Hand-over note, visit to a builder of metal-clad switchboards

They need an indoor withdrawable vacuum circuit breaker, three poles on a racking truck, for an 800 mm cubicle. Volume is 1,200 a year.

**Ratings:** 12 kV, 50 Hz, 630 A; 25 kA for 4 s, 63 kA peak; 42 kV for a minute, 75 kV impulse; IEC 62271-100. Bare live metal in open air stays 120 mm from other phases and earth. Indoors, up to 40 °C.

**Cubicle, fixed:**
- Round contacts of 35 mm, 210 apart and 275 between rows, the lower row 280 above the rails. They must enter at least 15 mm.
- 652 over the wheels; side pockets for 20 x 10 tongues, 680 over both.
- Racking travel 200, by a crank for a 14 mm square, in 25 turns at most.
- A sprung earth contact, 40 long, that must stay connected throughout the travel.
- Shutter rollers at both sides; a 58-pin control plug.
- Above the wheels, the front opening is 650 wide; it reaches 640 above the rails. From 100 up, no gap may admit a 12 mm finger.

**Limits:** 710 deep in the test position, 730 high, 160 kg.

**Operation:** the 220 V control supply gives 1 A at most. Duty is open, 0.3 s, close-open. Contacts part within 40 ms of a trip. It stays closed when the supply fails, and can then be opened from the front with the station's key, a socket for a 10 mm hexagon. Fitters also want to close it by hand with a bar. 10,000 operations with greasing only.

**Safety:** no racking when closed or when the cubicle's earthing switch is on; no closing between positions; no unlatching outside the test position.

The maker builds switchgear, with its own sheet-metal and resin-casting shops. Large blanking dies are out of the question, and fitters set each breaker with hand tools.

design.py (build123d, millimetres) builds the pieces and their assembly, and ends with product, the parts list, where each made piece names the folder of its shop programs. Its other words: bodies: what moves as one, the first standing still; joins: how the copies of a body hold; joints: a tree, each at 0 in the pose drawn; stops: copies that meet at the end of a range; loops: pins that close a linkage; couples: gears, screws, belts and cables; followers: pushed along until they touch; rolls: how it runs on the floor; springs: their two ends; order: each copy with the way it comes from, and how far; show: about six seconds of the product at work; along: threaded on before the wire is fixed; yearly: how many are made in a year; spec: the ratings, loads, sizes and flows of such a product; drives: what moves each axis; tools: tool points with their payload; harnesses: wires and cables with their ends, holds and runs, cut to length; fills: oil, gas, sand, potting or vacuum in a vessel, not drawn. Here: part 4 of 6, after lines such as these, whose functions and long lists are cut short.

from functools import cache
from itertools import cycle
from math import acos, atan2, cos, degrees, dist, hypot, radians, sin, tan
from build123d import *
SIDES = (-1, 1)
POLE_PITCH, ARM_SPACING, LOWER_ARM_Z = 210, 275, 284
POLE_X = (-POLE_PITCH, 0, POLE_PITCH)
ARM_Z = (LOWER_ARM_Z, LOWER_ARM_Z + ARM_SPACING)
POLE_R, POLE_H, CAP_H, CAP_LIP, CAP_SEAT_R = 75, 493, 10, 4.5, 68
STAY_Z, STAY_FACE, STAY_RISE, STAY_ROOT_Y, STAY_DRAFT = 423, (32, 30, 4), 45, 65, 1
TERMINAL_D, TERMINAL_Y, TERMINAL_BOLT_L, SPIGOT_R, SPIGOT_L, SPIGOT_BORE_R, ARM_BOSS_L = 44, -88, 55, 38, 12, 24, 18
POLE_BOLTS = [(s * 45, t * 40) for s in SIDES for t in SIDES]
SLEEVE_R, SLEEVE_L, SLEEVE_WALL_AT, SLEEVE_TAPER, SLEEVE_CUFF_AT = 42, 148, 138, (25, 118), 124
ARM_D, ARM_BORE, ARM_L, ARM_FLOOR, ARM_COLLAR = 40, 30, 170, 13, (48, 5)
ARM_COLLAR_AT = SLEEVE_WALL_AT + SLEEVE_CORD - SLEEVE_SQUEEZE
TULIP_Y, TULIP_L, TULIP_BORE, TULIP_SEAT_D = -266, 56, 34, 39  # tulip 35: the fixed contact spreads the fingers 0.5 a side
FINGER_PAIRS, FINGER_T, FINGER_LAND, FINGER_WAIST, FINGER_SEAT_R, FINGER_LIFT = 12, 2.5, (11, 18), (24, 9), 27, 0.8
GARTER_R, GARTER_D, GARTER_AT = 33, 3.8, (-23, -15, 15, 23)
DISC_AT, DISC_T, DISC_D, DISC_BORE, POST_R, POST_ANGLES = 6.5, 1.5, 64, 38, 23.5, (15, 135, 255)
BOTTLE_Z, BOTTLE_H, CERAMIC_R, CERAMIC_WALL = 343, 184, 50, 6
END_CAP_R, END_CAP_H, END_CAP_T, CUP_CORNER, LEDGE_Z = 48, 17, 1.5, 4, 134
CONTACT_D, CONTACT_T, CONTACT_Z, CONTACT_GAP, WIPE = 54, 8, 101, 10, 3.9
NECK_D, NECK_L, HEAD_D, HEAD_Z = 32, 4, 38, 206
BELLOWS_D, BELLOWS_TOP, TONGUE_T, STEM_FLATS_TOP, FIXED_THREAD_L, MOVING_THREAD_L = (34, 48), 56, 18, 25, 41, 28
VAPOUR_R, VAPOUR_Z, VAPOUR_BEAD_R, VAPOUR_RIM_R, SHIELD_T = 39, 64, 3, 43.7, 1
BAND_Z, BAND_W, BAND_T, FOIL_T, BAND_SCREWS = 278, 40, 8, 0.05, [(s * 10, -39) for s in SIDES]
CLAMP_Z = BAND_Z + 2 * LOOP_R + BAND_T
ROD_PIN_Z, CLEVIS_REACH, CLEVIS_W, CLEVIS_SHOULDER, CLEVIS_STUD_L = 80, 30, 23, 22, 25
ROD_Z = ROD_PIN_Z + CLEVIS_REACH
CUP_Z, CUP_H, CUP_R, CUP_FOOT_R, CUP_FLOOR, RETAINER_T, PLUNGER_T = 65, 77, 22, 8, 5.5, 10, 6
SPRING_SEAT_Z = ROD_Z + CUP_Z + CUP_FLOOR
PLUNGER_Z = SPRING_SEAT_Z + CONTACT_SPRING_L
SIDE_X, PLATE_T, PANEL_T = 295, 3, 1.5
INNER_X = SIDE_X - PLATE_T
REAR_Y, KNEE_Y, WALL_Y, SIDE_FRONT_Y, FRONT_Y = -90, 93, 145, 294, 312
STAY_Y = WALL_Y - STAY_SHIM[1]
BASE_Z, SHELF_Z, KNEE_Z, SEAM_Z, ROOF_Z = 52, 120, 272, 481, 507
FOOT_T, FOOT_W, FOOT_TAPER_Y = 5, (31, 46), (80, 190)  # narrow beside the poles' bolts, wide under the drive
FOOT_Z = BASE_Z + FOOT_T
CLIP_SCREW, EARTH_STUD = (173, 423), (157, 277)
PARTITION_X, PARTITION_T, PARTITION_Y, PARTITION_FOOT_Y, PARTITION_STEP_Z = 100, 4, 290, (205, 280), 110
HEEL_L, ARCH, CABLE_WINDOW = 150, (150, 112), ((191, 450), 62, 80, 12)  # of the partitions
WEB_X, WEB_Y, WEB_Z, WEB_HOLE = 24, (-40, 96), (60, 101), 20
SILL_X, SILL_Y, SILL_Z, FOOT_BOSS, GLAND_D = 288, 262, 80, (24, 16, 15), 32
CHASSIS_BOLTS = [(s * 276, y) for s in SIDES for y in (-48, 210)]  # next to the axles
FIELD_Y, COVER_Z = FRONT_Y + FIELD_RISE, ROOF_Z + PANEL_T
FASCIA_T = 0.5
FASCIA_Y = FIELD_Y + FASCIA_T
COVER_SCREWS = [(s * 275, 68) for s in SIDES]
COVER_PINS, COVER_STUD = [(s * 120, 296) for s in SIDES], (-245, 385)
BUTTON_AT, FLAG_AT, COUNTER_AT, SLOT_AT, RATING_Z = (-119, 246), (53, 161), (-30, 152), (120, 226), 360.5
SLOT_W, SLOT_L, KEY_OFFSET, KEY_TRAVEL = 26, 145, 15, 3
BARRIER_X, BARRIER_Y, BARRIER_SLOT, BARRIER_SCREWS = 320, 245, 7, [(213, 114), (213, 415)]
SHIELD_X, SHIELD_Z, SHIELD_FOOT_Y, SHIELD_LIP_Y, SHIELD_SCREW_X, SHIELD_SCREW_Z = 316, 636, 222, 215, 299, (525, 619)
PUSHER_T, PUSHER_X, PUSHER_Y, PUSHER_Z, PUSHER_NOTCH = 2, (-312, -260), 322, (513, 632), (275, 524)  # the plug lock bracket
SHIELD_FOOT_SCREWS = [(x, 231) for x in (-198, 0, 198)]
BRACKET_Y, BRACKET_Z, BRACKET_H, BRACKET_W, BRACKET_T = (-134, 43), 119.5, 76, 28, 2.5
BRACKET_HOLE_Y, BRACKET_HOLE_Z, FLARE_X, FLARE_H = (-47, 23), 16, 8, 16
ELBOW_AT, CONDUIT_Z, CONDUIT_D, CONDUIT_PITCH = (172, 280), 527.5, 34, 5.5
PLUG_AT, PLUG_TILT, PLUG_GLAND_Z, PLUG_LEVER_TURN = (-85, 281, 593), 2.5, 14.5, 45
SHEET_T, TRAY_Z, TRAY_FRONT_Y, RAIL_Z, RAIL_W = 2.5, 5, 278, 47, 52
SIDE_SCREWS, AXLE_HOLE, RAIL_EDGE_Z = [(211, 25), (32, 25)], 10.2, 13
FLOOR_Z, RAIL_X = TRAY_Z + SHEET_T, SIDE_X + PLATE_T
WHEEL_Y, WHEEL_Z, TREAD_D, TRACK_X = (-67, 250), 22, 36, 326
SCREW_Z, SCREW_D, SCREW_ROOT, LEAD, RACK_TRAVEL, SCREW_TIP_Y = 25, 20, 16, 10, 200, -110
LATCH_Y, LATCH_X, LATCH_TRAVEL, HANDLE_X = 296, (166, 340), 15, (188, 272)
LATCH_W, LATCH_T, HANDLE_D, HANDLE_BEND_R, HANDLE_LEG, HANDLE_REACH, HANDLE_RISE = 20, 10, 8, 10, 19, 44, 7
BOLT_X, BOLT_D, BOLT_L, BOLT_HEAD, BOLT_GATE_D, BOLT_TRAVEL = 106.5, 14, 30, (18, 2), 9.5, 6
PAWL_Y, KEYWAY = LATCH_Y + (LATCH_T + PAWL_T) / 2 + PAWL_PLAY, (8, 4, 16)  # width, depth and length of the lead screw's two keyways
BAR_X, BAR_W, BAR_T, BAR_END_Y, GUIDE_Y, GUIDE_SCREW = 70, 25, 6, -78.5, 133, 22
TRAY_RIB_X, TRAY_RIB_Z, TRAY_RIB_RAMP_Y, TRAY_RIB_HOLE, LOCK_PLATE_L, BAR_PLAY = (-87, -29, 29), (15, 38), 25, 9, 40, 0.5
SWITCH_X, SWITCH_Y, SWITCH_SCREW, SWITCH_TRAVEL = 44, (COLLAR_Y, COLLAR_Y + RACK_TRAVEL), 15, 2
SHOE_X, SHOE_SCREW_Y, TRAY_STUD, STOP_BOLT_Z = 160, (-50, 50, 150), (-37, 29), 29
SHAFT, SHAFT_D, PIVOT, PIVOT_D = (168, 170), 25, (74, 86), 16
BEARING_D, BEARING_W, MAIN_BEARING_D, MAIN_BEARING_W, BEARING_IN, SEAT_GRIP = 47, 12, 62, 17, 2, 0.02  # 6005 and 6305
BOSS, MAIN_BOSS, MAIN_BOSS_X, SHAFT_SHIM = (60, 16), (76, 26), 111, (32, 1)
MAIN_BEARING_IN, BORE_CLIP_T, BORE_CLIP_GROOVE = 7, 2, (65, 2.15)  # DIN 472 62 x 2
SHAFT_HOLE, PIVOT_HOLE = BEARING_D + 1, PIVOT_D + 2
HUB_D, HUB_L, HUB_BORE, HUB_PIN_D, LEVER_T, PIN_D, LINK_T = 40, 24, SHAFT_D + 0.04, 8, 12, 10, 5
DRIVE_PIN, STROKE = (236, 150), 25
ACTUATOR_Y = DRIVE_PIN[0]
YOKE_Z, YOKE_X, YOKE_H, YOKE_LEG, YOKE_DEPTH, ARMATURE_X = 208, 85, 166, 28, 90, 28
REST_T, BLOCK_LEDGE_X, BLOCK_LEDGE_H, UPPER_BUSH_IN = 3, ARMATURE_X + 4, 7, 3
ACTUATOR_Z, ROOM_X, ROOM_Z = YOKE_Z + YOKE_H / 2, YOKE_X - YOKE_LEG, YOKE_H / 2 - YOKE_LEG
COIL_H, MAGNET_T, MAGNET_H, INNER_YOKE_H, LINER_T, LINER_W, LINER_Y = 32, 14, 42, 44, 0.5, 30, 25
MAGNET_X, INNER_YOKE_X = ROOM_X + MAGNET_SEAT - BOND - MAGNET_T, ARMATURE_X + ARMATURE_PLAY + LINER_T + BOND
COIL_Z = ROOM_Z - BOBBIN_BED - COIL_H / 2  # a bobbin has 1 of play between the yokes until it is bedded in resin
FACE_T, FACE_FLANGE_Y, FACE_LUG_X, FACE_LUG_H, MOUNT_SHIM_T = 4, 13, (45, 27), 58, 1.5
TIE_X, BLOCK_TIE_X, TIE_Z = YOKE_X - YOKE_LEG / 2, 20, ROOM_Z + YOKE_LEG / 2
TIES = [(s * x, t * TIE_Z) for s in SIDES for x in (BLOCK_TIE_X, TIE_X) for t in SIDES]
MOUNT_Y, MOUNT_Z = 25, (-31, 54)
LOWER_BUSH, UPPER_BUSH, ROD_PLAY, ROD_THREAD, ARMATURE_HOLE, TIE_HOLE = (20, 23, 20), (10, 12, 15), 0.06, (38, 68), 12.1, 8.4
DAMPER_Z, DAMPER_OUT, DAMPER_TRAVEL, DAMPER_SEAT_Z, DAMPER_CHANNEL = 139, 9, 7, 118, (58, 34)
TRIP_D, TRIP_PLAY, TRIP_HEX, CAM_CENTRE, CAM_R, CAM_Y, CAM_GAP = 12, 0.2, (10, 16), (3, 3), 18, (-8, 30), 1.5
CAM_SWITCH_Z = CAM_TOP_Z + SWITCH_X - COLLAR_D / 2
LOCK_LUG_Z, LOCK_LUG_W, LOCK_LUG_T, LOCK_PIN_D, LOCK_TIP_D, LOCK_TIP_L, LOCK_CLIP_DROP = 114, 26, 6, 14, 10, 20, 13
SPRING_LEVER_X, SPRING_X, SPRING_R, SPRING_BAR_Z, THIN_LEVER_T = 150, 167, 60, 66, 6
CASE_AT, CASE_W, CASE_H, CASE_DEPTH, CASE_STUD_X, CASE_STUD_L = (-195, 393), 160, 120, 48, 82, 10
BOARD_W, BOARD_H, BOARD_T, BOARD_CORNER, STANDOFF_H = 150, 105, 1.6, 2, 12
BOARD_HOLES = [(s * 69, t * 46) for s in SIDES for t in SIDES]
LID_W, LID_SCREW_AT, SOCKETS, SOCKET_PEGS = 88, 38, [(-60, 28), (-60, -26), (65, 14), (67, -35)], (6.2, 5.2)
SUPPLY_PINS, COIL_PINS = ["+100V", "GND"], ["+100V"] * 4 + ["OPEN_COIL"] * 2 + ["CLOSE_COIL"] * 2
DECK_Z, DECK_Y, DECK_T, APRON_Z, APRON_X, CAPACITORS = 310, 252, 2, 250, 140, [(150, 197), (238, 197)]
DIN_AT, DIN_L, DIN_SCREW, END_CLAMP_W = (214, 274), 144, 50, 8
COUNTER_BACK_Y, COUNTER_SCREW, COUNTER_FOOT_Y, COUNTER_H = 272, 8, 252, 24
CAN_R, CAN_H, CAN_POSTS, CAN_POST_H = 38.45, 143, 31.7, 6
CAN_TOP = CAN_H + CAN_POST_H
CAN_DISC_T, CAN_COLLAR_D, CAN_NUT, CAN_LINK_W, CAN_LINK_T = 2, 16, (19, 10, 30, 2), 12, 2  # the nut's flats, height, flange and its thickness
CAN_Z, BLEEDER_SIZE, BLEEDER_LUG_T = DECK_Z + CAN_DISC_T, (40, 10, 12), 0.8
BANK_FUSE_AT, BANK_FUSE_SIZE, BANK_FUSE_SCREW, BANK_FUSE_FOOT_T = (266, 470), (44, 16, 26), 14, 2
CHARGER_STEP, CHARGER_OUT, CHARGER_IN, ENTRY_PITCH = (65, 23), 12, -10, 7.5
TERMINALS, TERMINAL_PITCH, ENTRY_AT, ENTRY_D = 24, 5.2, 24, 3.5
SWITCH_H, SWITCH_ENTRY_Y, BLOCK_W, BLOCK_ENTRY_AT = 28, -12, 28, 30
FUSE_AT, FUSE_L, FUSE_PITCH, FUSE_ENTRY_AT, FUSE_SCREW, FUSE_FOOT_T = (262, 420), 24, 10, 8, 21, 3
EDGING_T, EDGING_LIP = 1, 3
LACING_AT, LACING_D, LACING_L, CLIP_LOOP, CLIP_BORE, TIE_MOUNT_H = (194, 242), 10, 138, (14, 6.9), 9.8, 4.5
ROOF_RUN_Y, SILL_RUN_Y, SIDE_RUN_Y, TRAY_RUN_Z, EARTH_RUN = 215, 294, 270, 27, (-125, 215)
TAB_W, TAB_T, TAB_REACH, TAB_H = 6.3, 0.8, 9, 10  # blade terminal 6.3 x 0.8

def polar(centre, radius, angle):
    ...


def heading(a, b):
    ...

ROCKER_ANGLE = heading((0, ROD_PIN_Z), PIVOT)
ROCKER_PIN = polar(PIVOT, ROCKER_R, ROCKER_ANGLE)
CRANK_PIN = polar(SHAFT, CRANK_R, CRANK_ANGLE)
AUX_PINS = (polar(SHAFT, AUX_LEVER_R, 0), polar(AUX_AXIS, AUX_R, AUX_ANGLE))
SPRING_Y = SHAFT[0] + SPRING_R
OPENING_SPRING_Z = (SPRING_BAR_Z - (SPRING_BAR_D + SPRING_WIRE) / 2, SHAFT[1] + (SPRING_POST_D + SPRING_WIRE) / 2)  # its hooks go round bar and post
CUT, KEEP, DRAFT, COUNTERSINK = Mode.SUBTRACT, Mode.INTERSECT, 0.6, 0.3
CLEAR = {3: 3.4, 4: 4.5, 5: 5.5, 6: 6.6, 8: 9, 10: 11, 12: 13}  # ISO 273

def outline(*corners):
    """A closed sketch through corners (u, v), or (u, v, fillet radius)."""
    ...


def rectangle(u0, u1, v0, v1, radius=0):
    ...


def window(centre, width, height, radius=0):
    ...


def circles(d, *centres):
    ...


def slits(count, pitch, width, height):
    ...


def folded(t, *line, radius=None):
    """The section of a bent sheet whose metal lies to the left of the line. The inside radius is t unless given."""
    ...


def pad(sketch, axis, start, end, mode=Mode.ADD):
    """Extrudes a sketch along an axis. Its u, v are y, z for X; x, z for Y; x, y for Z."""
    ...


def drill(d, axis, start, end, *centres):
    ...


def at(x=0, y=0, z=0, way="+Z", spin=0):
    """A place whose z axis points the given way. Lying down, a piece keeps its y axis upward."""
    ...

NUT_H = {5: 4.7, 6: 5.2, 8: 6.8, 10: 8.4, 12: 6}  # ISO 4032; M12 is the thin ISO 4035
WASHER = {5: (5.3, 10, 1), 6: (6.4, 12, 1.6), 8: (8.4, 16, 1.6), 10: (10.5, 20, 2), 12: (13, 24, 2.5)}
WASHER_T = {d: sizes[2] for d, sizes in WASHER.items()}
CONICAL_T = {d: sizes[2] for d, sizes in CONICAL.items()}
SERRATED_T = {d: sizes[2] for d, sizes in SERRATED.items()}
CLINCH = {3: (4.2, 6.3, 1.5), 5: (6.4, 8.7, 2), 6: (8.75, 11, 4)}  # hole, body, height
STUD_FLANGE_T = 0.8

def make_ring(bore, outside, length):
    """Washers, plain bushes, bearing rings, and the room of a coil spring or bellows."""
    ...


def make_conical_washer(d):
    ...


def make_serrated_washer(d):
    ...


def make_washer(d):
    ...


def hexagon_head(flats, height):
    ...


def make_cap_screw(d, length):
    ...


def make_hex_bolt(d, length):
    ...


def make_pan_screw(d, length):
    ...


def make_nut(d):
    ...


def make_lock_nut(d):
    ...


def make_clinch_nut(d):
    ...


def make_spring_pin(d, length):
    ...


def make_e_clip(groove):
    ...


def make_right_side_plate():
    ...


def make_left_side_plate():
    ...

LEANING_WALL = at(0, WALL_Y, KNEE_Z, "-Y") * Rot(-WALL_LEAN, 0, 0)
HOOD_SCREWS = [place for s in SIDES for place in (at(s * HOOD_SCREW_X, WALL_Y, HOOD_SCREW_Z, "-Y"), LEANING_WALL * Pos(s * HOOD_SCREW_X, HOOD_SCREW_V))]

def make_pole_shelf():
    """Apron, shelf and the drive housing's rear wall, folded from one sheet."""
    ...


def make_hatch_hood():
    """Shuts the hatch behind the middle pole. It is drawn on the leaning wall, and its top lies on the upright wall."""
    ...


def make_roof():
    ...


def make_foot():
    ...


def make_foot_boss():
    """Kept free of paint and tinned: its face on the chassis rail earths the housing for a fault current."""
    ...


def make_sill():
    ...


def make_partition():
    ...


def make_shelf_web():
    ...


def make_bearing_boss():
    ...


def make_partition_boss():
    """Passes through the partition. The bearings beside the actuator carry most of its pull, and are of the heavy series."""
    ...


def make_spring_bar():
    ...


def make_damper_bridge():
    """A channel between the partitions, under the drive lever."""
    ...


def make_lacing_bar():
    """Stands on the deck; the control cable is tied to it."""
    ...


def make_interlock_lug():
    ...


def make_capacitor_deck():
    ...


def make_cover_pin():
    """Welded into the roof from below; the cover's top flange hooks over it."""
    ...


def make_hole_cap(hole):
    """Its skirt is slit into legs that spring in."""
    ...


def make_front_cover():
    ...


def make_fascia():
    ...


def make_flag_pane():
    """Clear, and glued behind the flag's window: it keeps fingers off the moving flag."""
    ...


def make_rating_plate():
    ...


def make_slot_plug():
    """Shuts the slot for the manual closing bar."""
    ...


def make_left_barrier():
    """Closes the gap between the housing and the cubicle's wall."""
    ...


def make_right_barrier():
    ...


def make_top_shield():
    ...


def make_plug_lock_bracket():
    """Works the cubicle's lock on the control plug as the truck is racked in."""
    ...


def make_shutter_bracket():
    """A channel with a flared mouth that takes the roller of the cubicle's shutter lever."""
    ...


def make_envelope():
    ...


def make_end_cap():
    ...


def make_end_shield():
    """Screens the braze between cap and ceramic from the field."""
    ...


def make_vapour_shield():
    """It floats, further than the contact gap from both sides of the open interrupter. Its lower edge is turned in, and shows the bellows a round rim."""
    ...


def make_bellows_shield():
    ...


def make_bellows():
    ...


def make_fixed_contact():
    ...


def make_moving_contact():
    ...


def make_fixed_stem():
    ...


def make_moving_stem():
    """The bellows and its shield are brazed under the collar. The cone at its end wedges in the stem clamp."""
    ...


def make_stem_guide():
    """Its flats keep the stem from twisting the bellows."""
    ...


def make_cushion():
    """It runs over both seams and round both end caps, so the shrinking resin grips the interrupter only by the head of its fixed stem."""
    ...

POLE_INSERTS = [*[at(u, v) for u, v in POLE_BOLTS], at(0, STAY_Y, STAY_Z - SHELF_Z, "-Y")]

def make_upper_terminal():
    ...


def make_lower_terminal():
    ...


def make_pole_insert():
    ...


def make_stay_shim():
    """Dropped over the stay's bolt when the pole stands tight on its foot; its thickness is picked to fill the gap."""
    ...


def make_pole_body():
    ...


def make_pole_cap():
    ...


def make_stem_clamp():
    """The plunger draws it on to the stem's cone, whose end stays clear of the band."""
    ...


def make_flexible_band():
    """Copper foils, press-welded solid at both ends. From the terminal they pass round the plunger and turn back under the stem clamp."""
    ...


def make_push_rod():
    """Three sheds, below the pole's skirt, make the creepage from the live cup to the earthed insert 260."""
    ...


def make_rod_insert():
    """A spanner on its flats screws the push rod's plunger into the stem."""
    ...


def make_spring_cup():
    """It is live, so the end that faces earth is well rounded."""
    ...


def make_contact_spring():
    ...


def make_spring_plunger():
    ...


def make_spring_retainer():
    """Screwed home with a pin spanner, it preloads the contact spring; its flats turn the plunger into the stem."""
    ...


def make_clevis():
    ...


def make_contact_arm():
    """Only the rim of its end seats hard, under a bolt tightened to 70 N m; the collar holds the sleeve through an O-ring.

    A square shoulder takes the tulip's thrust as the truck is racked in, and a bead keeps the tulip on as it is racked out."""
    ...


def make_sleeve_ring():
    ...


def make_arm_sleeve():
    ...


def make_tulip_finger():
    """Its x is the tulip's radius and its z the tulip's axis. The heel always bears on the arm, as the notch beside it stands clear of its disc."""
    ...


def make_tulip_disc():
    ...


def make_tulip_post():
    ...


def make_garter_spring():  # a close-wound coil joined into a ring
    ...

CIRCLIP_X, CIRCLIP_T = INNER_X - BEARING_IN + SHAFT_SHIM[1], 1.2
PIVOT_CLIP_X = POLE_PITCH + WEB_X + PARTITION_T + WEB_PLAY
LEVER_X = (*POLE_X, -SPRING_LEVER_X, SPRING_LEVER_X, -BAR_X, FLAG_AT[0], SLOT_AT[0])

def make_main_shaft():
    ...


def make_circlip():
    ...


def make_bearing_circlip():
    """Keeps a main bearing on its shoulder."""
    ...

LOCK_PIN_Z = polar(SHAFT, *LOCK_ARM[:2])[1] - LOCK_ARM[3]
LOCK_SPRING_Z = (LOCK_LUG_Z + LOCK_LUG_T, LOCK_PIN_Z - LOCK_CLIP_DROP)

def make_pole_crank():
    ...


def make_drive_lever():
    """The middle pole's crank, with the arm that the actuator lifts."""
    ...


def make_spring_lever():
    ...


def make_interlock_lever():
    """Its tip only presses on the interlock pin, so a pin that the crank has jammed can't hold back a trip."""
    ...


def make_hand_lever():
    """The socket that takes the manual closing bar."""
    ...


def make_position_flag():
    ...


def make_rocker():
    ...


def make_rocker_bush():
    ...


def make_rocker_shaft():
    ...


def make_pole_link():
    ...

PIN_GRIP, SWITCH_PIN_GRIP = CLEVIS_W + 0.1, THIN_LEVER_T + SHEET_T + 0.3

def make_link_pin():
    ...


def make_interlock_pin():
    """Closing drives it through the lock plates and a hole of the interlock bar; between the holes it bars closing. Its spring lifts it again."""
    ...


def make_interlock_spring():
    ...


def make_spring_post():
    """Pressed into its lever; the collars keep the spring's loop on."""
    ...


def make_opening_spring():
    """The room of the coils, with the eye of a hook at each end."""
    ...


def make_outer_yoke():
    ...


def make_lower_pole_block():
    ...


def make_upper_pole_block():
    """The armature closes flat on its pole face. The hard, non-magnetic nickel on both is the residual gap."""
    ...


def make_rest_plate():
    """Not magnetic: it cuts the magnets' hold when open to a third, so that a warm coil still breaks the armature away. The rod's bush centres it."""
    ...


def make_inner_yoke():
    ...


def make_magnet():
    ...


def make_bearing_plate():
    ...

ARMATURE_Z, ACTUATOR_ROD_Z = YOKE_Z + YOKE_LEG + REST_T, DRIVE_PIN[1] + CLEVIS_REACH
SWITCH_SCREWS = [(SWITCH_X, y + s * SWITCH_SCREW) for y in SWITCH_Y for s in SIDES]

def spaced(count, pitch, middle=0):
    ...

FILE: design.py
def make_window_edging():
    _, width, height, corner = CABLE_WINDOW
    lip, edge, bore = (window((0, 0), width + 2 * more, height + 2 * more, corner + more) for more in (EDGING_LIP, 0, -EDGING_T))
    with BuildPart() as p:
        pad(edge, "Z", 0, PARTITION_T)
        for start in (-EDGING_T, PARTITION_T):
            pad(lip, "Z", start, start + EDGING_T)
        pad(bore, "Z", -EDGING_T, PARTITION_T + EDGING_T, CUT)
    return p.part


def make_controller_case():
    half = CASE_H / 2
    with BuildPart() as p:
        pad(folded(PANEL_T, (-half, CASE_DEPTH - 2), (-half, 0), (half, 0), (half, CASE_DEPTH - 2)), "X", -CASE_W / 2, CASE_W / 2)
        pad(window((0, 0), 2 * CASE_STUD_X + 14, 24, 3), "Z", 0, PANEL_T)
        drill(4.2, "Z", 0, PANEL_T, *BOARD_HOLES)
        drill(7, "Z", 0, PANEL_T, *[(s * CASE_STUD_X, 0) for s in SIDES])
        drill(30, "Z", 0, PANEL_T, (CASE_AT[0] - POLE_X[0], STAY_Z - CASE_AT[1]))  # room for the bolt of a pole's stay
        drill(CLINCH[3][0], "Y", -half, half, (0, LID_SCREW_AT))
    return p.part


def make_controller_lid():
    """Covers the electronics and leaves the sockets free."""
    half, top = CASE_H / 2 + PANEL_T, CASE_DEPTH + PANEL_T
    with BuildPart() as p:
        pad(folded(PANEL_T, (half, top - 18), (half, top), (-half, top), (-half, top - 18)), "X", -LID_W / 2, LID_W / 2)
        drill(CLEAR[3], "Y", -half, half, (0, LID_SCREW_AT))
    return p.part


def make_controller_board():
    with BuildPart() as p:
        pad(window((0, 0), BOARD_W, BOARD_H, BOARD_CORNER), "Z", 0, BOARD_T)
        drill(3.2, "Z", 0, BOARD_T, *BOARD_HOLES)
        for (u, v), pins, peg in zip(SOCKETS, (SUPPLY_PINS, COIL_PINS), SOCKET_PEGS):  # pegs of the Mega-Fit headers
            drill(3, "Z", 0, BOARD_T, (u + 6, v - peg), (u + 6, v + 5.7 * (len(pins) / 2 - 1) + peg))
    return p.part


def make_din_rail():  # DIN rail 35 x 7.5
    with BuildPart() as p:
        pad(folded(1, (-17.5, 6.5), (-13.5, 6.5), (-13.5, 0), (13.5, 0), (13.5, 6.5), (17.5, 6.5), radius=0.8), "X", -DIN_L / 2, DIN_L / 2)
        drill(5.3, "Z", 0, 1, *[(s * DIN_SCREW, 0) for s in SIDES])
    return p.part


def rail_block(length, *flank):
    """A block with a foot that snaps on a DIN rail 35 x 7.5."""
    half = [(17.6, 7.5), (17.6, 6.4), (16.8, 6.4), (18, 3.5), (flank[0][0], 3.5), *flank]
    pad(outline(*half, *[(-u, v) for u, v in half[::-1]]), "X", -length / 2, length / 2)


def make_end_clamp():
    with BuildPart() as p:
        rail_block(END_CLAMP_W, (22, 26), (14, 35))
        drill(5, "Z", 27, 35)  # well of its clamping screw
    return p.part


def make_terminal_strip():  # terminals of 5.2 with a DIN foot
    with BuildPart() as p:
        rail_block(TERMINALS * TERMINAL_PITCH, (ENTRY_AT, 32), (13, 47))
        pad(slits(TERMINALS - 1, TERMINAL_PITCH, 0.4, 2 * ENTRY_AT), "Z", 30, 47, CUT)  # seams between the blocks
        for s in SIDES:  # wire entries and screw wells
            drill(ENTRY_D, "Y", s * (ENTRY_AT - 8), s * ENTRY_AT, *[(x, ENTRY_AT) for x in spaced(TERMINALS, TERMINAL_PITCH)])
            drill(ENTRY_D, "Z", 38, 47, *[(x, s * 10) for x in spaced(TERMINALS, TERMINAL_PITCH)])
    return p.part


def make_counter():
    face = FIELD_Y - PANEL_T - 1.5 - COUNTER_BACK_Y
    with BuildPart() as p:
        pad(window((0, 0), 32, COUNTER_H, 1.5), "Z", 0, face)
        pad(slits(6, 4, 3.2, 6), "Z", face - 1, face, CUT)  # a window for each number wheel
        drill(3, "Z", 0, 8, *[(s * COUNTER_SCREW, 0) for s in SIDES])
    return p.part


def make_counter_bracket():
    with BuildPart() as p:
        pad(folded(DECK_T, (COUNTER_AT[0] + 16, COUNTER_BACK_Y), (-PARTITION_X, COUNTER_BACK_Y), (-PARTITION_X, COUNTER_FOOT_Y - 8)), "Z", -15, 15)
        drill(CLEAR[3], "Y", COUNTER_BACK_Y - DECK_T, COUNTER_BACK_Y, *[(COUNTER_AT[0] + s * COUNTER_SCREW, 0) for s in SIDES])
        drill(CLEAR[4], "X", -PARTITION_X, DECK_T - PARTITION_X, *[(COUNTER_FOOT_Y, s * COUNTER_SCREW) for s in SIDES])
    return p.part


def make_cable_clip():
    with BuildPart() as p:
        pad(rectangle(-6, CLIP_LOOP[0], 0, 2), "Y", -6, 6)
        pad(circles(CLIP_BORE + 4, CLIP_LOOP), "Y", -6, 6)
        drill(CLIP_BORE, "Y", -6, 6, CLIP_LOOP)
        drill(5.3, "Z", 0, 2)
    return p.part


def make_earth_tab():
    with BuildPart() as p:
        pad(folded(TAB_T, (-TAB_REACH, TAB_H), (-TAB_REACH, 0), (0, 0)), "X", -TAB_W / 2, TAB_W / 2)
        pad(circles(WASHER[5][1]), "Z", 0, TAB_T)
        drill(WASHER[5][0], "Z", 0, TAB_T)
    return p.part


def make_tie_mount():
    """The bundle lies along y, and its tie passes under the bridge."""
    with BuildPart() as p:
        pad(window((0, 0), 20, 20, 1.5), "Z", 0, 1.5)
        pad(window((0, 0), 6, 10, 1), "Z", 1.5, TIE_MOUNT_H)
        pad(rectangle(-2.5, 2.5, 1.5, TIE_MOUNT_H - 1.2), "X", -3, 3, CUT)
    return p.part


def make_button_head():  # 22 mm device
    with BuildPart() as p:
        pad(window((0, 0), 31, 54, 4), "Z", 0, 9)
        pad(window((0, 0), 23, 9, 1), "Z", 9, 10.5)  # this lens lights when the capacitors are charged
        pad(circles(22), "Z", -16, 0)
        for s in SIDES:
            pad(window((0, s * KEY_OFFSET), 23.4, 18.4, 2), "Z", 6 - KEY_TRAVEL, 9, CUT)
    return p.part


def make_button_key():
    with BuildPart() as p:
        pad(window((0, 0), 23, 18, 2), "Z", 6, 11)
        fillet(p.edges().group_by(Axis.Z)[-1], 0.8)
    return p.part


def make_button_block():
    with BuildPart() as p:
        pad(circles(28), "Z", 0, 8)
        pad(window((0, 0), BLOCK_W, 40, 2), "Z", 8, 42)
        drill(ENTRY_D, "X", BLOCK_W / 2 - 8, BLOCK_W / 2, *[(y, BLOCK_ENTRY_AT) for y in spaced(4, ENTRY_PITCH)])
        drill(22, "Z", 0, 16)
    return p.part


def clip_window(centre):
    """The slit round the tongue of a conduit's retaining clip."""
    with BuildSketch() as sketch:
        add(window(centre, 9, 18))
        add(window((centre[0] - 2, centre[1]), 9, 14), mode=CUT)
    return sketch.sketch


def make_conduit_elbow():
    axis = CONDUIT_Z - ROOF_Z
    with BuildPart() as p:
        pad(outline((-22, 0), (41, 0), (41, 41), (-22, 41, 14)), "Y", -20.5, 20.5)
        fillet([e for e in p.edges() if abs(e.center().Y) > 20 and e.center().Z > 1 and e.center().X < 40], 7)
        pad(circles(GLAND_D), "Z", -13, 0)  # gland M32
        drill(26, "Z", -13, axis)
        drill(27, "X", -14, 41, (0, axis))
        drill(CONDUIT_D, "X", 23, 41, (0, axis))
        pad(clip_window((31, 16)), "Y", 18, 21, CUT)
        pad(rectangle(18, 19, 2, 30), "Y", 19.7, 21, CUT)
    return p.part


def make_elbow_nut():
    with BuildPart() as p:
        hexagon_head(38, 7)
        drill(GLAND_D, "Z", 0, 7)
    return p.part


PLUG_PLACE = Location(PLUG_AT, (0, PLUG_TILT, 0))
PLUG_PINS = sorted((x, y) for y, count in ((-15, 15), (-5, 14), (5, 14), (15, 15)) for x in spaced(count, 11.5, 1))
CONDUIT_WAY = [(250, 286, 527.5), (287, 298, 538), (304, 305, 567), (304, 305, 596), (287, 299, 624), (252, 291, 636), (217, 287, 631),
               (179, 284, 616), (141, 282, 603), (105, 281, 599.5), (70, 281, 600.5)]


def make_conduit():
    """Corrugated, from the elbow on the roof to the plug."""
    start = [Vector(ELBOW_AT[0] + x, ELBOW_AT[1], CONDUIT_Z) for x in (23, 43)]
    end = [(PLUG_PLACE * Pos(x, 0, PLUG_GLAND_Z)).position for x in (121, 101)]
    with BuildLine() as way:
        Line(*start)
        Spline(start[1], *CONDUIT_WAY, end[0], tangents=(start[1] - start[0], end[1] - end[0]))
        Line(*end)
    path = way.wire()
    count, r = round(path.length / CONDUIT_PITCH), CONDUIT_D / 2

    def hoop(k, radius):
        along = path.tangent_at(k / count)
        return Wire.make_circle(radius, Plane(path.position_at(k / count), along.cross(Vector(0, 1, 0)), along))

    waves = [hoop(k + step, r - depth) for k in range(count) for step, depth in ((0, 0), (0.5, 0), (0.75, 2.2))]
    outside = Shell.make_loft(waves + [hoop(count, r)], ruled=True)
    inside = Shell.make_loft([hoop(k, r - 3.2) for k in range(count + 1)], ruled=True)
    ends = [Face(hoop(k, r), [hoop(k, r - 3.2)]) for k in (0, count)]
    with BuildPart() as p:
        add(Solid(Shell([*outside.faces(), *inside.faces(), *ends])), clean=False)
    return p.part


def make_control_plug():
    """The 58-pin plug, about its lever's pivot; the pins face down."""
    with BuildPart() as p:
        pad(rectangle(-96, 98, -28, 28, 4), "Z", -13, 34)
        fillet(p.edges().group_by(Axis.Z)[-1], 3)
        pad(outline((-90, 34), (92, 34), (1, 40, 1300)), "Y", -20, 20)  # the lid's crown
        pad(rectangle(-95.5, 97.5, -27, 27, 3), "Z", -41, -13)
        pad(window((0, PLUG_GLAND_Z), 43, 43, 10), "X", 98, 119)
        pad(clip_window((109, PLUG_GLAND_Z + 7)), "Y", 18.5, 22, CUT)
        pad(circles(14), "Y", -33.5, 33.5)
        for s in SIDES:  # cored pivots, and the finger notch and the seam of the hood's lid
            drill(5, "Y", s * 29, s * 33.5)
            pad(outline((-12, 34), (-6, 30.5), (16, 30.5), (22, 34)), "Y", s * 20, s * 28, CUT)
            pad(rectangle(-96, 98, 29.5, 30.5), "Y", s * 26.5, s * 28, CUT)
        pad(rectangle(-92, 94, -24, 24, 2), "Z", -41, -20, CUT)
        pad(rectangle(-92, 94, -24, 24, 2), "Z", -10, 30, CUT)  # wiring room
        drill(CONDUIT_D, "X", 101, 119, (0, PLUG_GLAND_Z))
        drill(27, "X", 90, 101, (0, PLUG_GLAND_Z))
        pad(circles(2.5, *PLUG_PINS), "Z", -34, 0)
    return p.part

def make_plug_lever():
    cheek = outline((42, -4, 17), (-38, 36, 10), (-50, 55, 12), (-76, 56, 6), (-84, 60), (-84, 41, 8), (-33, -7, 14), (-33, -60, 31), (31, -60, 28), (31, -31), (14, -31), (14, -24), (24, -23))
    with BuildPart() as p:
        for s in SIDES:
            pad(cheek, "Y", s * 28.5, s * 32.5)
        pad(outline((-48, 40), (-56, 54), (-76, 55), (-83, 58.5), (-83, 46), (-78, 40)), "Y", -28.5, 28.5)
        pad(outline((-33, 44), (10, 48, 20), (24, 61), (-33, 61)), "X", -90, -30, CUT)  # the grip rises to a thumb piece
        drill(14.2, "Y", -33, 33)
        pad(window((1, -31), 9, 13, 3), "Y", -33, 33, CUT)
        for s in SIDES:  # bridges over the tracks that draw in the socket's pins
            pad(outline((7, -24), (24, -22), (24, -34), (7, -36)), "Y", s * 32, s * 33.5)
    return p.part


# ---------------------------------------------------------------- places
OUT = {-1: "-X", 1: "+X"}
FORE = {-1: "-Y", 1: "+Y"}


def copies(piece, places):
    return [place * piece for place in places]


def raised(places, height):
    return [place * Pos(0, 0, height) for place in places]


def behind(places, depth):
    """The far side of what a screw passes through, facing the other way."""
    return [place * at(z=-depth, way="-Z") for place in places]


def in_poles(z, y=0, way="+Z", spin=0):
    return [at(x, y, z, way, spin) for x in POLE_X]


def on_shaft(x):
    return at(x, *SHAFT, "+X")


def on_front(place, y):
    return at(place[0], y, place[1], "+Y")


ARMS = [at(x, TERMINAL_Y, z, "-Y") for x in POLE_X for z in ARM_Z]
TULIPS = raised(ARMS, TERMINAL_Y - TULIP_Y)
FINGERS = [(360 * k / FINGER_PAIRS, s * FINGER_T / 2) for k in range(FINGER_PAIRS) for s in SIDES]
POLE_SEATS = [at(x + u, v, SHELF_Z - PLATE_T, "-Z") for x in POLE_X for u, v in POLE_BOLTS]
STAY_SEATS = in_poles(STAY_Z, WALL_Y + PLATE_T, "+Y")
BAND_SEATS = [at(x + u, v, BAND_Z - BAND_T, "-Z") for x in POLE_X for u, v in BAND_SCREWS]
TERMINAL_SEATS = in_poles(BOTTLE_Z + HEAD_Z + TONGUE_T)
MAIN_BOSSES, BOSSES = ([at(s * x, *SHAFT, OUT[s]) for s in SIDES] for x in (MAIN_BOSS_X, INNER_X))
LINK_PINS = [at(x - CLEVIS_W / 2, *pin, "+X") for x in POLE_X for pin in (ROCKER_PIN, CRANK_PIN)]
PIN_HEAD_SIDE = (1, -1, -1)
CLEVIS_PINS = [at(x + s * CLEVIS_W / 2, 0, ROD_PIN_Z, OUT[-s]) for x, s in zip(POLE_X, PIN_HEAD_SIDE)] + [at(-CLEVIS_W / 2, *DRIVE_PIN, "+X")]
SWITCH_LINK_X = THIN_LEVER_T / 2 + 0.2 + SHEET_T / 2 - SPRING_LEVER_X
SWITCH_PINS = [at(SWITCH_LINK_X + SHEET_T / 2, *pin, "-X") for pin in AUX_PINS]
ACTUATOR = at(0, ACTUATOR_Y, ACTUATOR_Z)
HALVES = [ACTUATOR, ACTUATOR * Rot(0, 0, 180)]
COILS = [ACTUATOR * Pos(0, 0, s * COIL_Z) for s in SIDES]
CAM_SWITCH = at(CAM_CENTRE[0], ACTUATOR_Y + YOKE_DEPTH / 2, CAM_SWITCH_Z, "-Y", 90)  # the trip cam presses it only while it is at rest
SWITCHES = [*[at(SWITCH_X, y, FLOOR_Z) for y in SWITCH_Y], CAM_SWITCH]
SWITCH_SEATS = [at(x, y, TRAY_Z, "-Z") for x, y in SWITCH_SCREWS] + behind([CAM_SWITCH * at(y=s * SWITCH_SCREW) for s in SIDES], FACE_T)
TIE_SEATS = [ACTUATOR * at(x, YOKE_DEPTH / 2 + FACE_T, z, "+Y") for x, z in TIES]
MOUNT_SEATS = [ACTUATOR * at(s * (PARTITION_X + PARTITION_T), t * MOUNT_Y, z, OUT[s]) for s in SIDES for t in SIDES for z in MOUNT_Z]
DAMPER_SEAT = [at(0, ACTUATOR_Y, DAMPER_SEAT_Z)]
BARRIER_SEATS = [at(s * (SIDE_X + PANEL_T), y, z, OUT[s]) for s in SIDES for y, z in BARRIER_SCREWS]
BRACKET_SEATS = [at(s * (SIDE_X + BRACKET_T), y, BRACKET_Z - BRACKET_HOLE_Z, OUT[s]) for s in SIDES for y in BRACKET_HOLE_Y]
SHIELD_SEATS = [at(s * SHIELD_SCREW_X, BARRIER_Y + PANEL_T + PUSHER_T * (s < 0), z, "+Y") for s in SIDES for z in SHIELD_SCREW_Z]
SHIELD_FEET = [at(x, y, ROOF_Z + PANEL_T) for x, y in SHIELD_FOOT_SCREWS]
CHASSIS_SEATS = [at(x, y, RAIL_Z - PLATE_T, "-Z") for x, y in CHASSIS_BOLTS]
HANDLE_SEATS = [at(s * x, LATCH_Y - LATCH_T / 2, SCREW_Z, "-Y") for s in SIDES for x in HANDLE_X]
COVER_SEATS = [on_front(place, FRONT_Y) for place in COVER_SCREWS]
SIDE_SEATS = [at(s * RAIL_X, y, z, OUT[s]) for s in SIDES for y, z in SIDE_SCREWS]
WHEELS = [at(s * RAIL_X, y, WHEEL_Z, OUT[s]) for s in SIDES for y in WHEEL_Y]
LATCHES = [at(s * LATCH_X[0], LATCH_Y, SCREW_Z, spin=90 - 90 * s) for s in SIDES]
LOCKS = [Location((s * BOLT_X, LATCH_Y, SCREW_Z), (0, 90 - 90 * s, 0)) for s in SIDES]
PAWLS = [at(0, PAWL_Y, SCREW_Z, spin=90 - 90 * s) for s in SIDES]
SHOE_SEATS = [at(SHOE_X, y, FLOOR_Z) for y in SHOE_SCREW_Y]
STOP_SEAT, TRAY_EARTH = [at(BAR_X, REAR_Y, STOP_BOLT_Z, "-Y")], on_front(TRAY_STUD, REAR_Y + SHEET_T)
EARTH_SEAT, CLIP_SEAT = [at(-SIDE_X, *EARTH_STUD, "-X")], [at(-SIDE_X, *CLIP_SCREW, "-X")]
CASE, DIN, BUTTON = on_front(CASE_AT, WALL_Y + PLATE_T), on_front(DIN_AT, DECK_Y), on_front(BUTTON_AT, FASCIA_Y)
CASE_STUDS = [CASE * at(s * CASE_STUD_X) for s in SIDES]
BUTTON_BLOCK, CLIP = BUTTON * at(z=-FASCIA_T - PANEL_T, way="-Z"), at(-INNER_X, *CLIP_SCREW, "+X")
CAN_LINK_Z = CAN_Z + CAN_TOP + CAN_LINK_T
CAN_SEATS = [at(x, y + v, CAN_LINK_Z + lug) for (x, y), lug in zip(CAPACITORS, (0, BLEEDER_LUG_T)) for v in spaced(2, CAN_POSTS)]
BANK_FUSE = at(PARTITION_X, *BANK_FUSE_AT, "-X")
EARTH_RINGS = behind(EARTH_SEAT, PLATE_T + SERRATED_T[6] + NUT_H[6])
COVER_EARTH, FUSE = at(COVER_STUD[0], FRONT_Y - PANEL_T, COVER_STUD[1], "-Y"), at(PARTITION_X + PARTITION_T, *FUSE_AT, "+X")
COVER_RING = COVER_EARTH * at(z=STUD_FLANGE_T)
TIE_MOUNTS = {  # what each sticks to, its place, and the size of its bundle
    **{f"sill {k}": ("Sill-1", at(x, SILL_RUN_Y, FOOT_Z + SHEET_T, spin=90), 16) for k, x in enumerate(spaced(5, -100), 1)},
    "left": ("Left side plate-1", at(INNER_X, SIDE_RUN_Y, 135, "-X"), 16),
    **{f"right {k}": ("Right side plate-1", at(-INNER_X, SIDE_RUN_Y, z, "+X"), 16) for k, z in enumerate((150, 245), 1)},
    "right 3": ("Right side plate-1", at(-INNER_X, SIDE_RUN_Y - 20, 335, "+X", 25), 12.5),
    **{f"roof {k}": ("Roof-1", at(x, ROOF_RUN_Y, ROOF_Z - PLATE_T, "-Z", 90), 7) for k, x in enumerate(spaced(2, -90, -25), 1)},
    "actuator": ("Face plate-1", at(-80, ACTUATOR_Y + YOKE_DEPTH / 2 + FACE_T, ACTUATOR_Z, "+Y", 90), 10),
    "partition": ("Partition-1", at(-PARTITION_X - PARTITION_T, 255, 372, "-X", 90), 10),
    **{f"roof {k}": ("Roof-1", at(x, ROOF_RUN_Y - 30, ROOF_Z - PLATE_T, "-Z", 90), 4) for k, x in enumerate((-215, -135), 3)},
    "lug": ("Face plate-2", at(-10, ACTUATOR_Y - YOKE_DEPTH / 2, CAM_SWITCH_Z - 14, "+Y", 90), 4),
    **{f"earth {k}": ("Right side plate-1", at(-INNER_X, EARTH_RUN[1], z, "+X"), 4) for k, z in enumerate((200, 90), 1)},
    "earth 3": ("Tray-1", at(EARTH_RUN[0] - 43, EARTH_RUN[1], FLOOR_Z, spin=90), 4),
    **{f"earth {k}": ("Tray-1", at(EARTH_RUN[0], y, FLOOR_Z), 4) for k, y in enumerate(spaced(3, -100, 65), 4)},
    "cover": ("Front cover-1", at(-172, FIELD_Y - PANEL_T, 195, "-Y"), 4),
    **{f"tray {k}": ("Tray rib-3", at(TRAY_RIB_X[2] + PLATE_T / 2, y, TRAY_RUN_Z, "+X", 90), 6) for k, y in enumerate((110, 160), 1)},
}

if __name__ == "__main__":
    assembly = Compound(children=[
        # the welded housing
        at() * make_pole_shelf(),  # Pole shelf-1
        at(-SIDE_X) * make_right_side_plate(),  # Right side plate-1
        at(INNER_X) * make_left_side_plate(),  # Left side plate-1
        at() * make_roof(),  # Roof-1
        *copies(make_foot(), [Location((0, 0, BASE_Z + FOOT_T / 2), (0, a, 0)) for a in (180, 0)]),  # Foot
        *copies(make_foot_boss(), [at(x, y, RAIL_Z) for x, y in CHASSIS_BOLTS]),  # Foot boss
        at() * make_sill(),  # Sill-1
        *copies(make_partition(), [at(-PARTITION_X - PARTITION_T), at(PARTITION_X)]),  # Partition
        *copies(make_shelf_web(), [at(x + s * (WEB_X + PARTITION_T / 2)) for x in POLE_X for s in SIDES]),  # Shelf web
        *copies(make_bearing_boss(), BOSSES),  # Bearing boss
        *copies(make_partition_boss(), MAIN_BOSSES),  # Partition boss
        *copies(make_spring_bar(), [at(s * (PARTITION_X + PARTITION_T), SPRING_Y, SPRING_BAR_Z, OUT[s]) for s in SIDES]),  # Spring bar
        at(-BAR_X, GUIDE_Y, LOCK_LUG_Z) * make_interlock_lug(),  # Interlock lug-1
        at(0, ACTUATOR_Y, DAMPER_SEAT_Z) * make_damper_bridge(),  # Damper bridge-1
        at() * make_capacitor_deck(),  # Capacitor deck-1
        at(*LACING_AT, DECK_Z) * make_lacing_bar(),  # Lacing bar-1
        *copies(make_hole_cap(SHAFT_HOLE), [at(s * SIDE_X, *SHAFT, OUT[s]) for s in SIDES]),  # Large cap
        *copies(make_hole_cap(PIVOT_HOLE), [at(s * SIDE_X, *PIVOT, OUT[s]) for s in SIDES]),  # Small cap
        # covers and guards
        LEANING_WALL * make_hatch_hood(),  # Hatch hood-1
        *copies(make_pan_screw(5, 8), raised(HOOD_SCREWS, PANEL_T)),  # Hood screw
        *copies(make_clinch_nut(5), behind(HOOD_SCREWS, PLATE_T)),  # Hood nut
        at() * make_front_cover(),  # Front cover-1
        at(y=FIELD_Y) * make_fascia(),  # Fascia-1
        on_front(FLAG_AT, FIELD_Y - PANEL_T) * make_flag_pane(),  # Flag pane-1
        on_front((0, RATING_Z), FASCIA_Y) * make_rating_plate(),  # Rating plate-1
        on_front(SLOT_AT, FASCIA_Y) * make_slot_plug(),  # Slot plug-1
        *copies(make_washer(6), COVER_SEATS),  # Cover washer
        *copies(make_pan_screw(6, 12), raised(COVER_SEATS, WASHER_T[6])),  # Cover screw
        *copies(make_clinch_nut(6), behind(COVER_SEATS, PANEL_T + SHEET_T)),  # Cover nut
        *copies(make_cover_pin(), [at(x, y, ROOF_Z - PLATE_T) for x, y in COVER_PINS]),  # Cover pin
        at() * make_right_barrier(),  # Right barrier-1
        at() * make_left_barrier(),  # Left barrier-1
        *copies(make_serrated_washer(6), BARRIER_SEATS),  # Barrier washer
        *copies(make_hex_bolt(6, 12), raised(BARRIER_SEATS, SERRATED_T[6])),  # Barrier bolt
        *copies(make_clinch_nut(6), behind(BARRIER_SEATS, PANEL_T + PLATE_T)),  # Barrier nut
        at() * make_top_shield(),  # Top shield-1
        at() * make_plug_lock_bracket(),  # Plug lock bracket-1
        *copies(make_pan_screw(6, 14), SHIELD_SEATS),  # Shield screw
        *copies(make_lock_nut(6), [at(s * SHIELD_SCREW_X, BARRIER_Y - PANEL_T, z, "-Y") for s in SIDES for z in SHIELD_SCREW_Z]),  # Shield nut
        *copies(make_serrated_washer(5), SHIELD_FEET),  # Shield foot washer
        *copies(make_pan_screw(5, 10), raised(SHIELD_FEET, SERRATED_T[5])),  # Shield foot screw
        *copies(make_clinch_nut(5), behind(SHIELD_FEET, PANEL_T + PLATE_T)),  # Shield foot nut
        *copies(make_shutter_bracket(), [Location((s * SIDE_X, 0, BRACKET_Z), (0, 90 - 90 * s, 0)) for s in SIDES]),  # Shutter bracket
        *copies(make_washer(8), BRACKET_SEATS),  # Bracket washer
        *copies(make_hex_bolt(8, 20), raised(BRACKET_SEATS, WASHER_T[8])),  # Bracket bolt
        *copies(make_lock_nut(8), behind(BRACKET_SEATS, BRACKET_T + PLATE_T)),  # Bracket nut
        # interrupters
        *copies(make_envelope(), in_poles(BOTTLE_Z)),  # Envelope
        *copies(make_end_cap(), in_poles(BOTTLE_Z) + in_poles(BOTTLE_Z + BOTTLE_H, way="-Z")),  # End cap
        *copies(make_end_shield(), in_poles(BOTTLE_Z + END_CAP_T) + in_poles(BOTTLE_Z + BOTTLE_H - END_CAP_T, way="-Z")),  # End shield
        *copies(make_vapour_shield(), in_poles(BOTTLE_Z)),  # Vapour shield
        *copies(make_bellows(), in_poles(BOTTLE_Z + END_CAP_T)),  # Bellows
        *copies(make_bellows_shield(), in_poles(BOTTLE_Z + BELLOWS_TOP + SHIELD_T, way="-Z")),  # Bellows shield
        *copies(make_fixed_stem(), in_poles(BOTTLE_Z)),  # Fixed stem
        *copies(make_moving_stem(), in_poles(BOTTLE_Z)),  # Moving stem
        *copies(make_fixed_contact(), in_poles(BOTTLE_Z + CONTACT_Z)),  # Fixed contact
        *copies(make_moving_contact(), in_poles(BOTTLE_Z + CONTACT_Z - CONTACT_GAP, way="-Z")),  # Moving contact
        *copies(make_stem_guide(), in_poles(BOTTLE_Z)),  # Stem guide
        *copies(make_cushion(), in_poles(BOTTLE_Z)),  # Cushion
        # poles
        *copies(make_pole_body(), in_poles(SHELF_Z)),  # Pole body
        *copies(make_pole_cap(), in_poles(SHELF_Z + POLE_H)),  # Pole cap
        *copies(make_upper_terminal(), in_poles(ARM_Z[1])),  # Upper terminal
        *copies(make_conical_washer(12), TERMINAL_SEATS),  # Terminal washer
        *copies(make_cap_screw(12, TERMINAL_BOLT_L), raised(TERMINAL_SEATS, CONICAL_T[12])),  # Terminal bolt
        *copies(make_lower_terminal(), in_poles(ARM_Z[0])),  # Lower terminal
        *copies(make_pole_insert(), [pole * insert for pole in in_poles(SHELF_Z) for insert in POLE_INSERTS]),  # Pole insert
        *copies(make_conical_washer(10), POLE_SEATS),  # Pole washer
        *copies(make_cap_screw(10, 25), raised(POLE_SEATS, CONICAL_T[10])),  # Pole bolt
        *copies(make_conical_washer(10), STAY_SEATS),  # Stay washer
        *copies(make_hex_bolt(10, 25), raised(STAY_SEATS, CONICAL_T[10])),  # Stay bolt
        *copies(make_stay_shim(), in_poles(STAY_Z, STAY_Y, "+Y")),  # Stay shim
        *copies(make_stem_clamp(), in_poles(CLAMP_Z)),  # Stem clamp
        *copies(make_flexible_band(), in_poles(BAND_Z)),  # Flexible band
        *copies(make_conical_washer(8), BAND_SEATS),  # Band washer
        *copies(make_cap_screw(8, 25), raised(BAND_SEATS, CONICAL_T[8])),  # Band screw
        *copies(make_push_rod(), in_poles(ROD_Z)),  # Push rod
        *copies(make_rod_insert(), in_poles(ROD_Z)),  # Rod insert
        *copies(make_spring_cup(), in_poles(ROD_Z + CUP_Z)),  # Spring cup
        *copies(make_contact_spring(), in_poles(SPRING_SEAT_Z)),  # Contact spring
        *copies(make_spring_plunger(), in_poles(PLUNGER_Z)),  # Spring plunger
        *copies(make_spring_retainer(), in_poles(PLUNGER_Z + PLUNGER_T)),  # Spring retainer
        *copies(make_conical_washer(12), in_poles(CLAMP_Z - BAND_T, way="-Z")),  # Plunger washer
        *copies(make_clevis(), [at(x, 0, ROD_PIN_Z, spin=90 + 90 * s) for x, s in zip(POLE_X, PIN_HEAD_SIDE)] + [at(0, *DRIVE_PIN)]),  # Clevis
        *copies(make_nut(12), in_poles(ROD_Z, way="-Z") + [at(0, ACTUATOR_Y, ACTUATOR_ROD_Z, "-Z")]),  # Clevis nut
        # arms and tulips
        *copies(make_arm_sleeve(), ARMS),  # Arm sleeve
        *copies(make_contact_arm(), ARMS),  # Contact arm
        *copies(make_sleeve_ring(), raised(ARMS, (SLEEVE_WALL_AT + ARM_COLLAR_AT) / 2)),  # Sleeve O-ring
        *copies(make_conical_washer(12), raised(ARMS, ARM_FLOOR)),  # Arm washer
        *copies(make_cap_screw(12, 35), raised(ARMS, ARM_FLOOR + CONICAL_T[12])),  # Arm bolt
        *copies(make_tulip_finger(), [t * Rot(0, 0, angle) * Pos(0, side, 0) for t in TULIPS for angle, side in FINGERS]),  # Tulip finger
        *copies(make_tulip_disc(), [t * Pos(0, 0, s * DISC_AT) for t in TULIPS for s in SIDES]),  # Tulip disc
        *copies(make_tulip_post(), [t * Pos(*polar((0, 0), POST_R, a)) for t in TULIPS for a in POST_ANGLES]),  # Tulip post
        *copies(make_garter_spring(), [t * Pos(0, 0, z) for t in TULIPS for z in GARTER_AT]),  # Garter spring
        # shafts and linkage
        on_shaft(0) * make_main_shaft(),  # Main shaft-1
        *copies(make_ring(32.4, BEARING_D, BEARING_W), raised(BOSSES, -BEARING_W - BEARING_IN)),  # Bearing outer ring
        *copies(make_ring(SHAFT_D, 32, BEARING_W), raised(BOSSES, -BEARING_W - BEARING_IN)),  # Bearing inner ring
        *copies(make_ring(37.2, MAIN_BEARING_D, MAIN_BEARING_W), raised(MAIN_BOSSES, -MAIN_BEARING_W - MAIN_BEARING_IN)),  # Main bearing outer ring
        *copies(make_ring(SHAFT_D, 36.8, MAIN_BEARING_W), raised(MAIN_BOSSES, -MAIN_BEARING_W - MAIN_BEARING_IN)),  # Main bearing inner ring
        *copies(make_bearing_circlip(), raised(MAIN_BOSSES, -MAIN_BEARING_IN)),  # Bearing circlip
        *copies(make_ring(SHAFT_D + 0.1, *SHAFT_SHIM), raised(BOSSES, -BEARING_IN)),  # Shaft shim
        *copies(make_circlip(), [at(s * CIRCLIP_X, *SHAFT, OUT[s]) for s in SIDES]),  # Circlip
        *copies(make_pole_crank(), [on_shaft(s * POLE_PITCH) for s in SIDES]),  # Pole crank
        on_shaft(0) * make_drive_lever(),  # Drive lever-1
        *copies(make_spring_lever(), [on_shaft(s * SPRING_LEVER_X) for s in SIDES]),  # Spring lever
        on_shaft(-BAR_X) * make_interlock_lever(),  # Interlock lever-1
        on_shaft(FLAG_AT[0]) * make_position_flag(),  # Position flag-1
        on_shaft(SLOT_AT[0]) * make_hand_lever(),  # Hand lever-1
        *copies(make_spring_pin(HUB_PIN_D, HUB_D), [at(x, SHAFT[0], SHAFT[1] - HUB_D / 2) for x in LEVER_X]),  # Hub pin
        *copies(make_spring_post(), [at(s * (SPRING_LEVER_X - THIN_LEVER_T / 2), SPRING_Y, SHAFT[1], OUT[s]) for s in SIDES]),  # Spring post
        *copies(make_opening_spring(), [at(s * SPRING_X, SPRING_Y, OPENING_SPRING_Z[0], spin=90) for s in SIDES]),  # Opening spring
        at(0, *PIVOT, "+X") * make_rocker_shaft(),  # Rocker shaft-1
        *copies(make_e_clip(12), [at(s * PIVOT_CLIP_X, *PIVOT, OUT[s], 90) for s in SIDES]),  # Rocker shaft clip
        *copies(make_rocker(), in_poles(PIVOT[1], PIVOT[0], "+X", ROCKER_ANGLE)),  # Rocker
        *copies(make_rocker_bush(), in_poles(PIVOT[1], PIVOT[0], "+X")),  # Rocker bush
        *copies(make_pole_link(), [at(x + s * (CLEVIS_W - LINK_T) / 2, *ROCKER_PIN, "+X", heading(ROCKER_PIN, CRANK_PIN)) for x in POLE_X for s in SIDES]),  # Pole link
        *copies(make_link_pin(), LINK_PINS + CLEVIS_PINS),  # Link pin
        *copies(make_e_clip(8), [pin * at(z=PIN_GRIP, spin=180) for pin in LINK_PINS] + [pin * at(z=PIN_GRIP, spin=90) for pin in CLEVIS_PINS]),  # Link clip
        at(-BAR_X, GUIDE_Y, LOCK_PIN_Z) * make_interlock_pin(),  # Interlock pin-1
        at(-BAR_X, GUIDE_Y, LOCK_SPRING_Z[0]) * make_interlock_spring(),  # Interlock spring-1
        at(-BAR_X, GUIDE_Y, LOCK_SPRING_Z[1], spin=-90) * make_e_clip(12),  # Interlock clip-1
        # magnetic actuator
        *copies(make_outer_yoke(), HALVES),  # Outer yoke
        ACTUATOR * at(z=-TIE_Z) * make_lower_pole_block(),  # Lower pole block-1
        ACTUATOR * at(z=TIE_Z, way="-Z") * make_upper_pole_block(),  # Upper pole block-1
        ACTUATOR * at(z=-ROOM_Z) * make_rest_plate(),  # Rest plate-1
        ACTUATOR * at(z=REST_T / 2 - ROOM_Z, way="-Z") * make_ring(*LOWER_BUSH),  # Lower rod bush-1
        ACTUATOR * at(z=ROOM_Z + UPPER_BUSH_IN) * make_ring(*UPPER_BUSH),  # Upper rod bush-1
        *copies(make_inner_yoke(), HALVES),  # Inner yoke
        *copies(make_magnet(), [half * at(MAGNET_X) for half in HALVES]),  # Magnet
        *copies(make_bearing_plate(), [half * at(INNER_YOKE_X, s * LINER_Y) for half in HALVES for s in SIDES]),  # Bearing plate
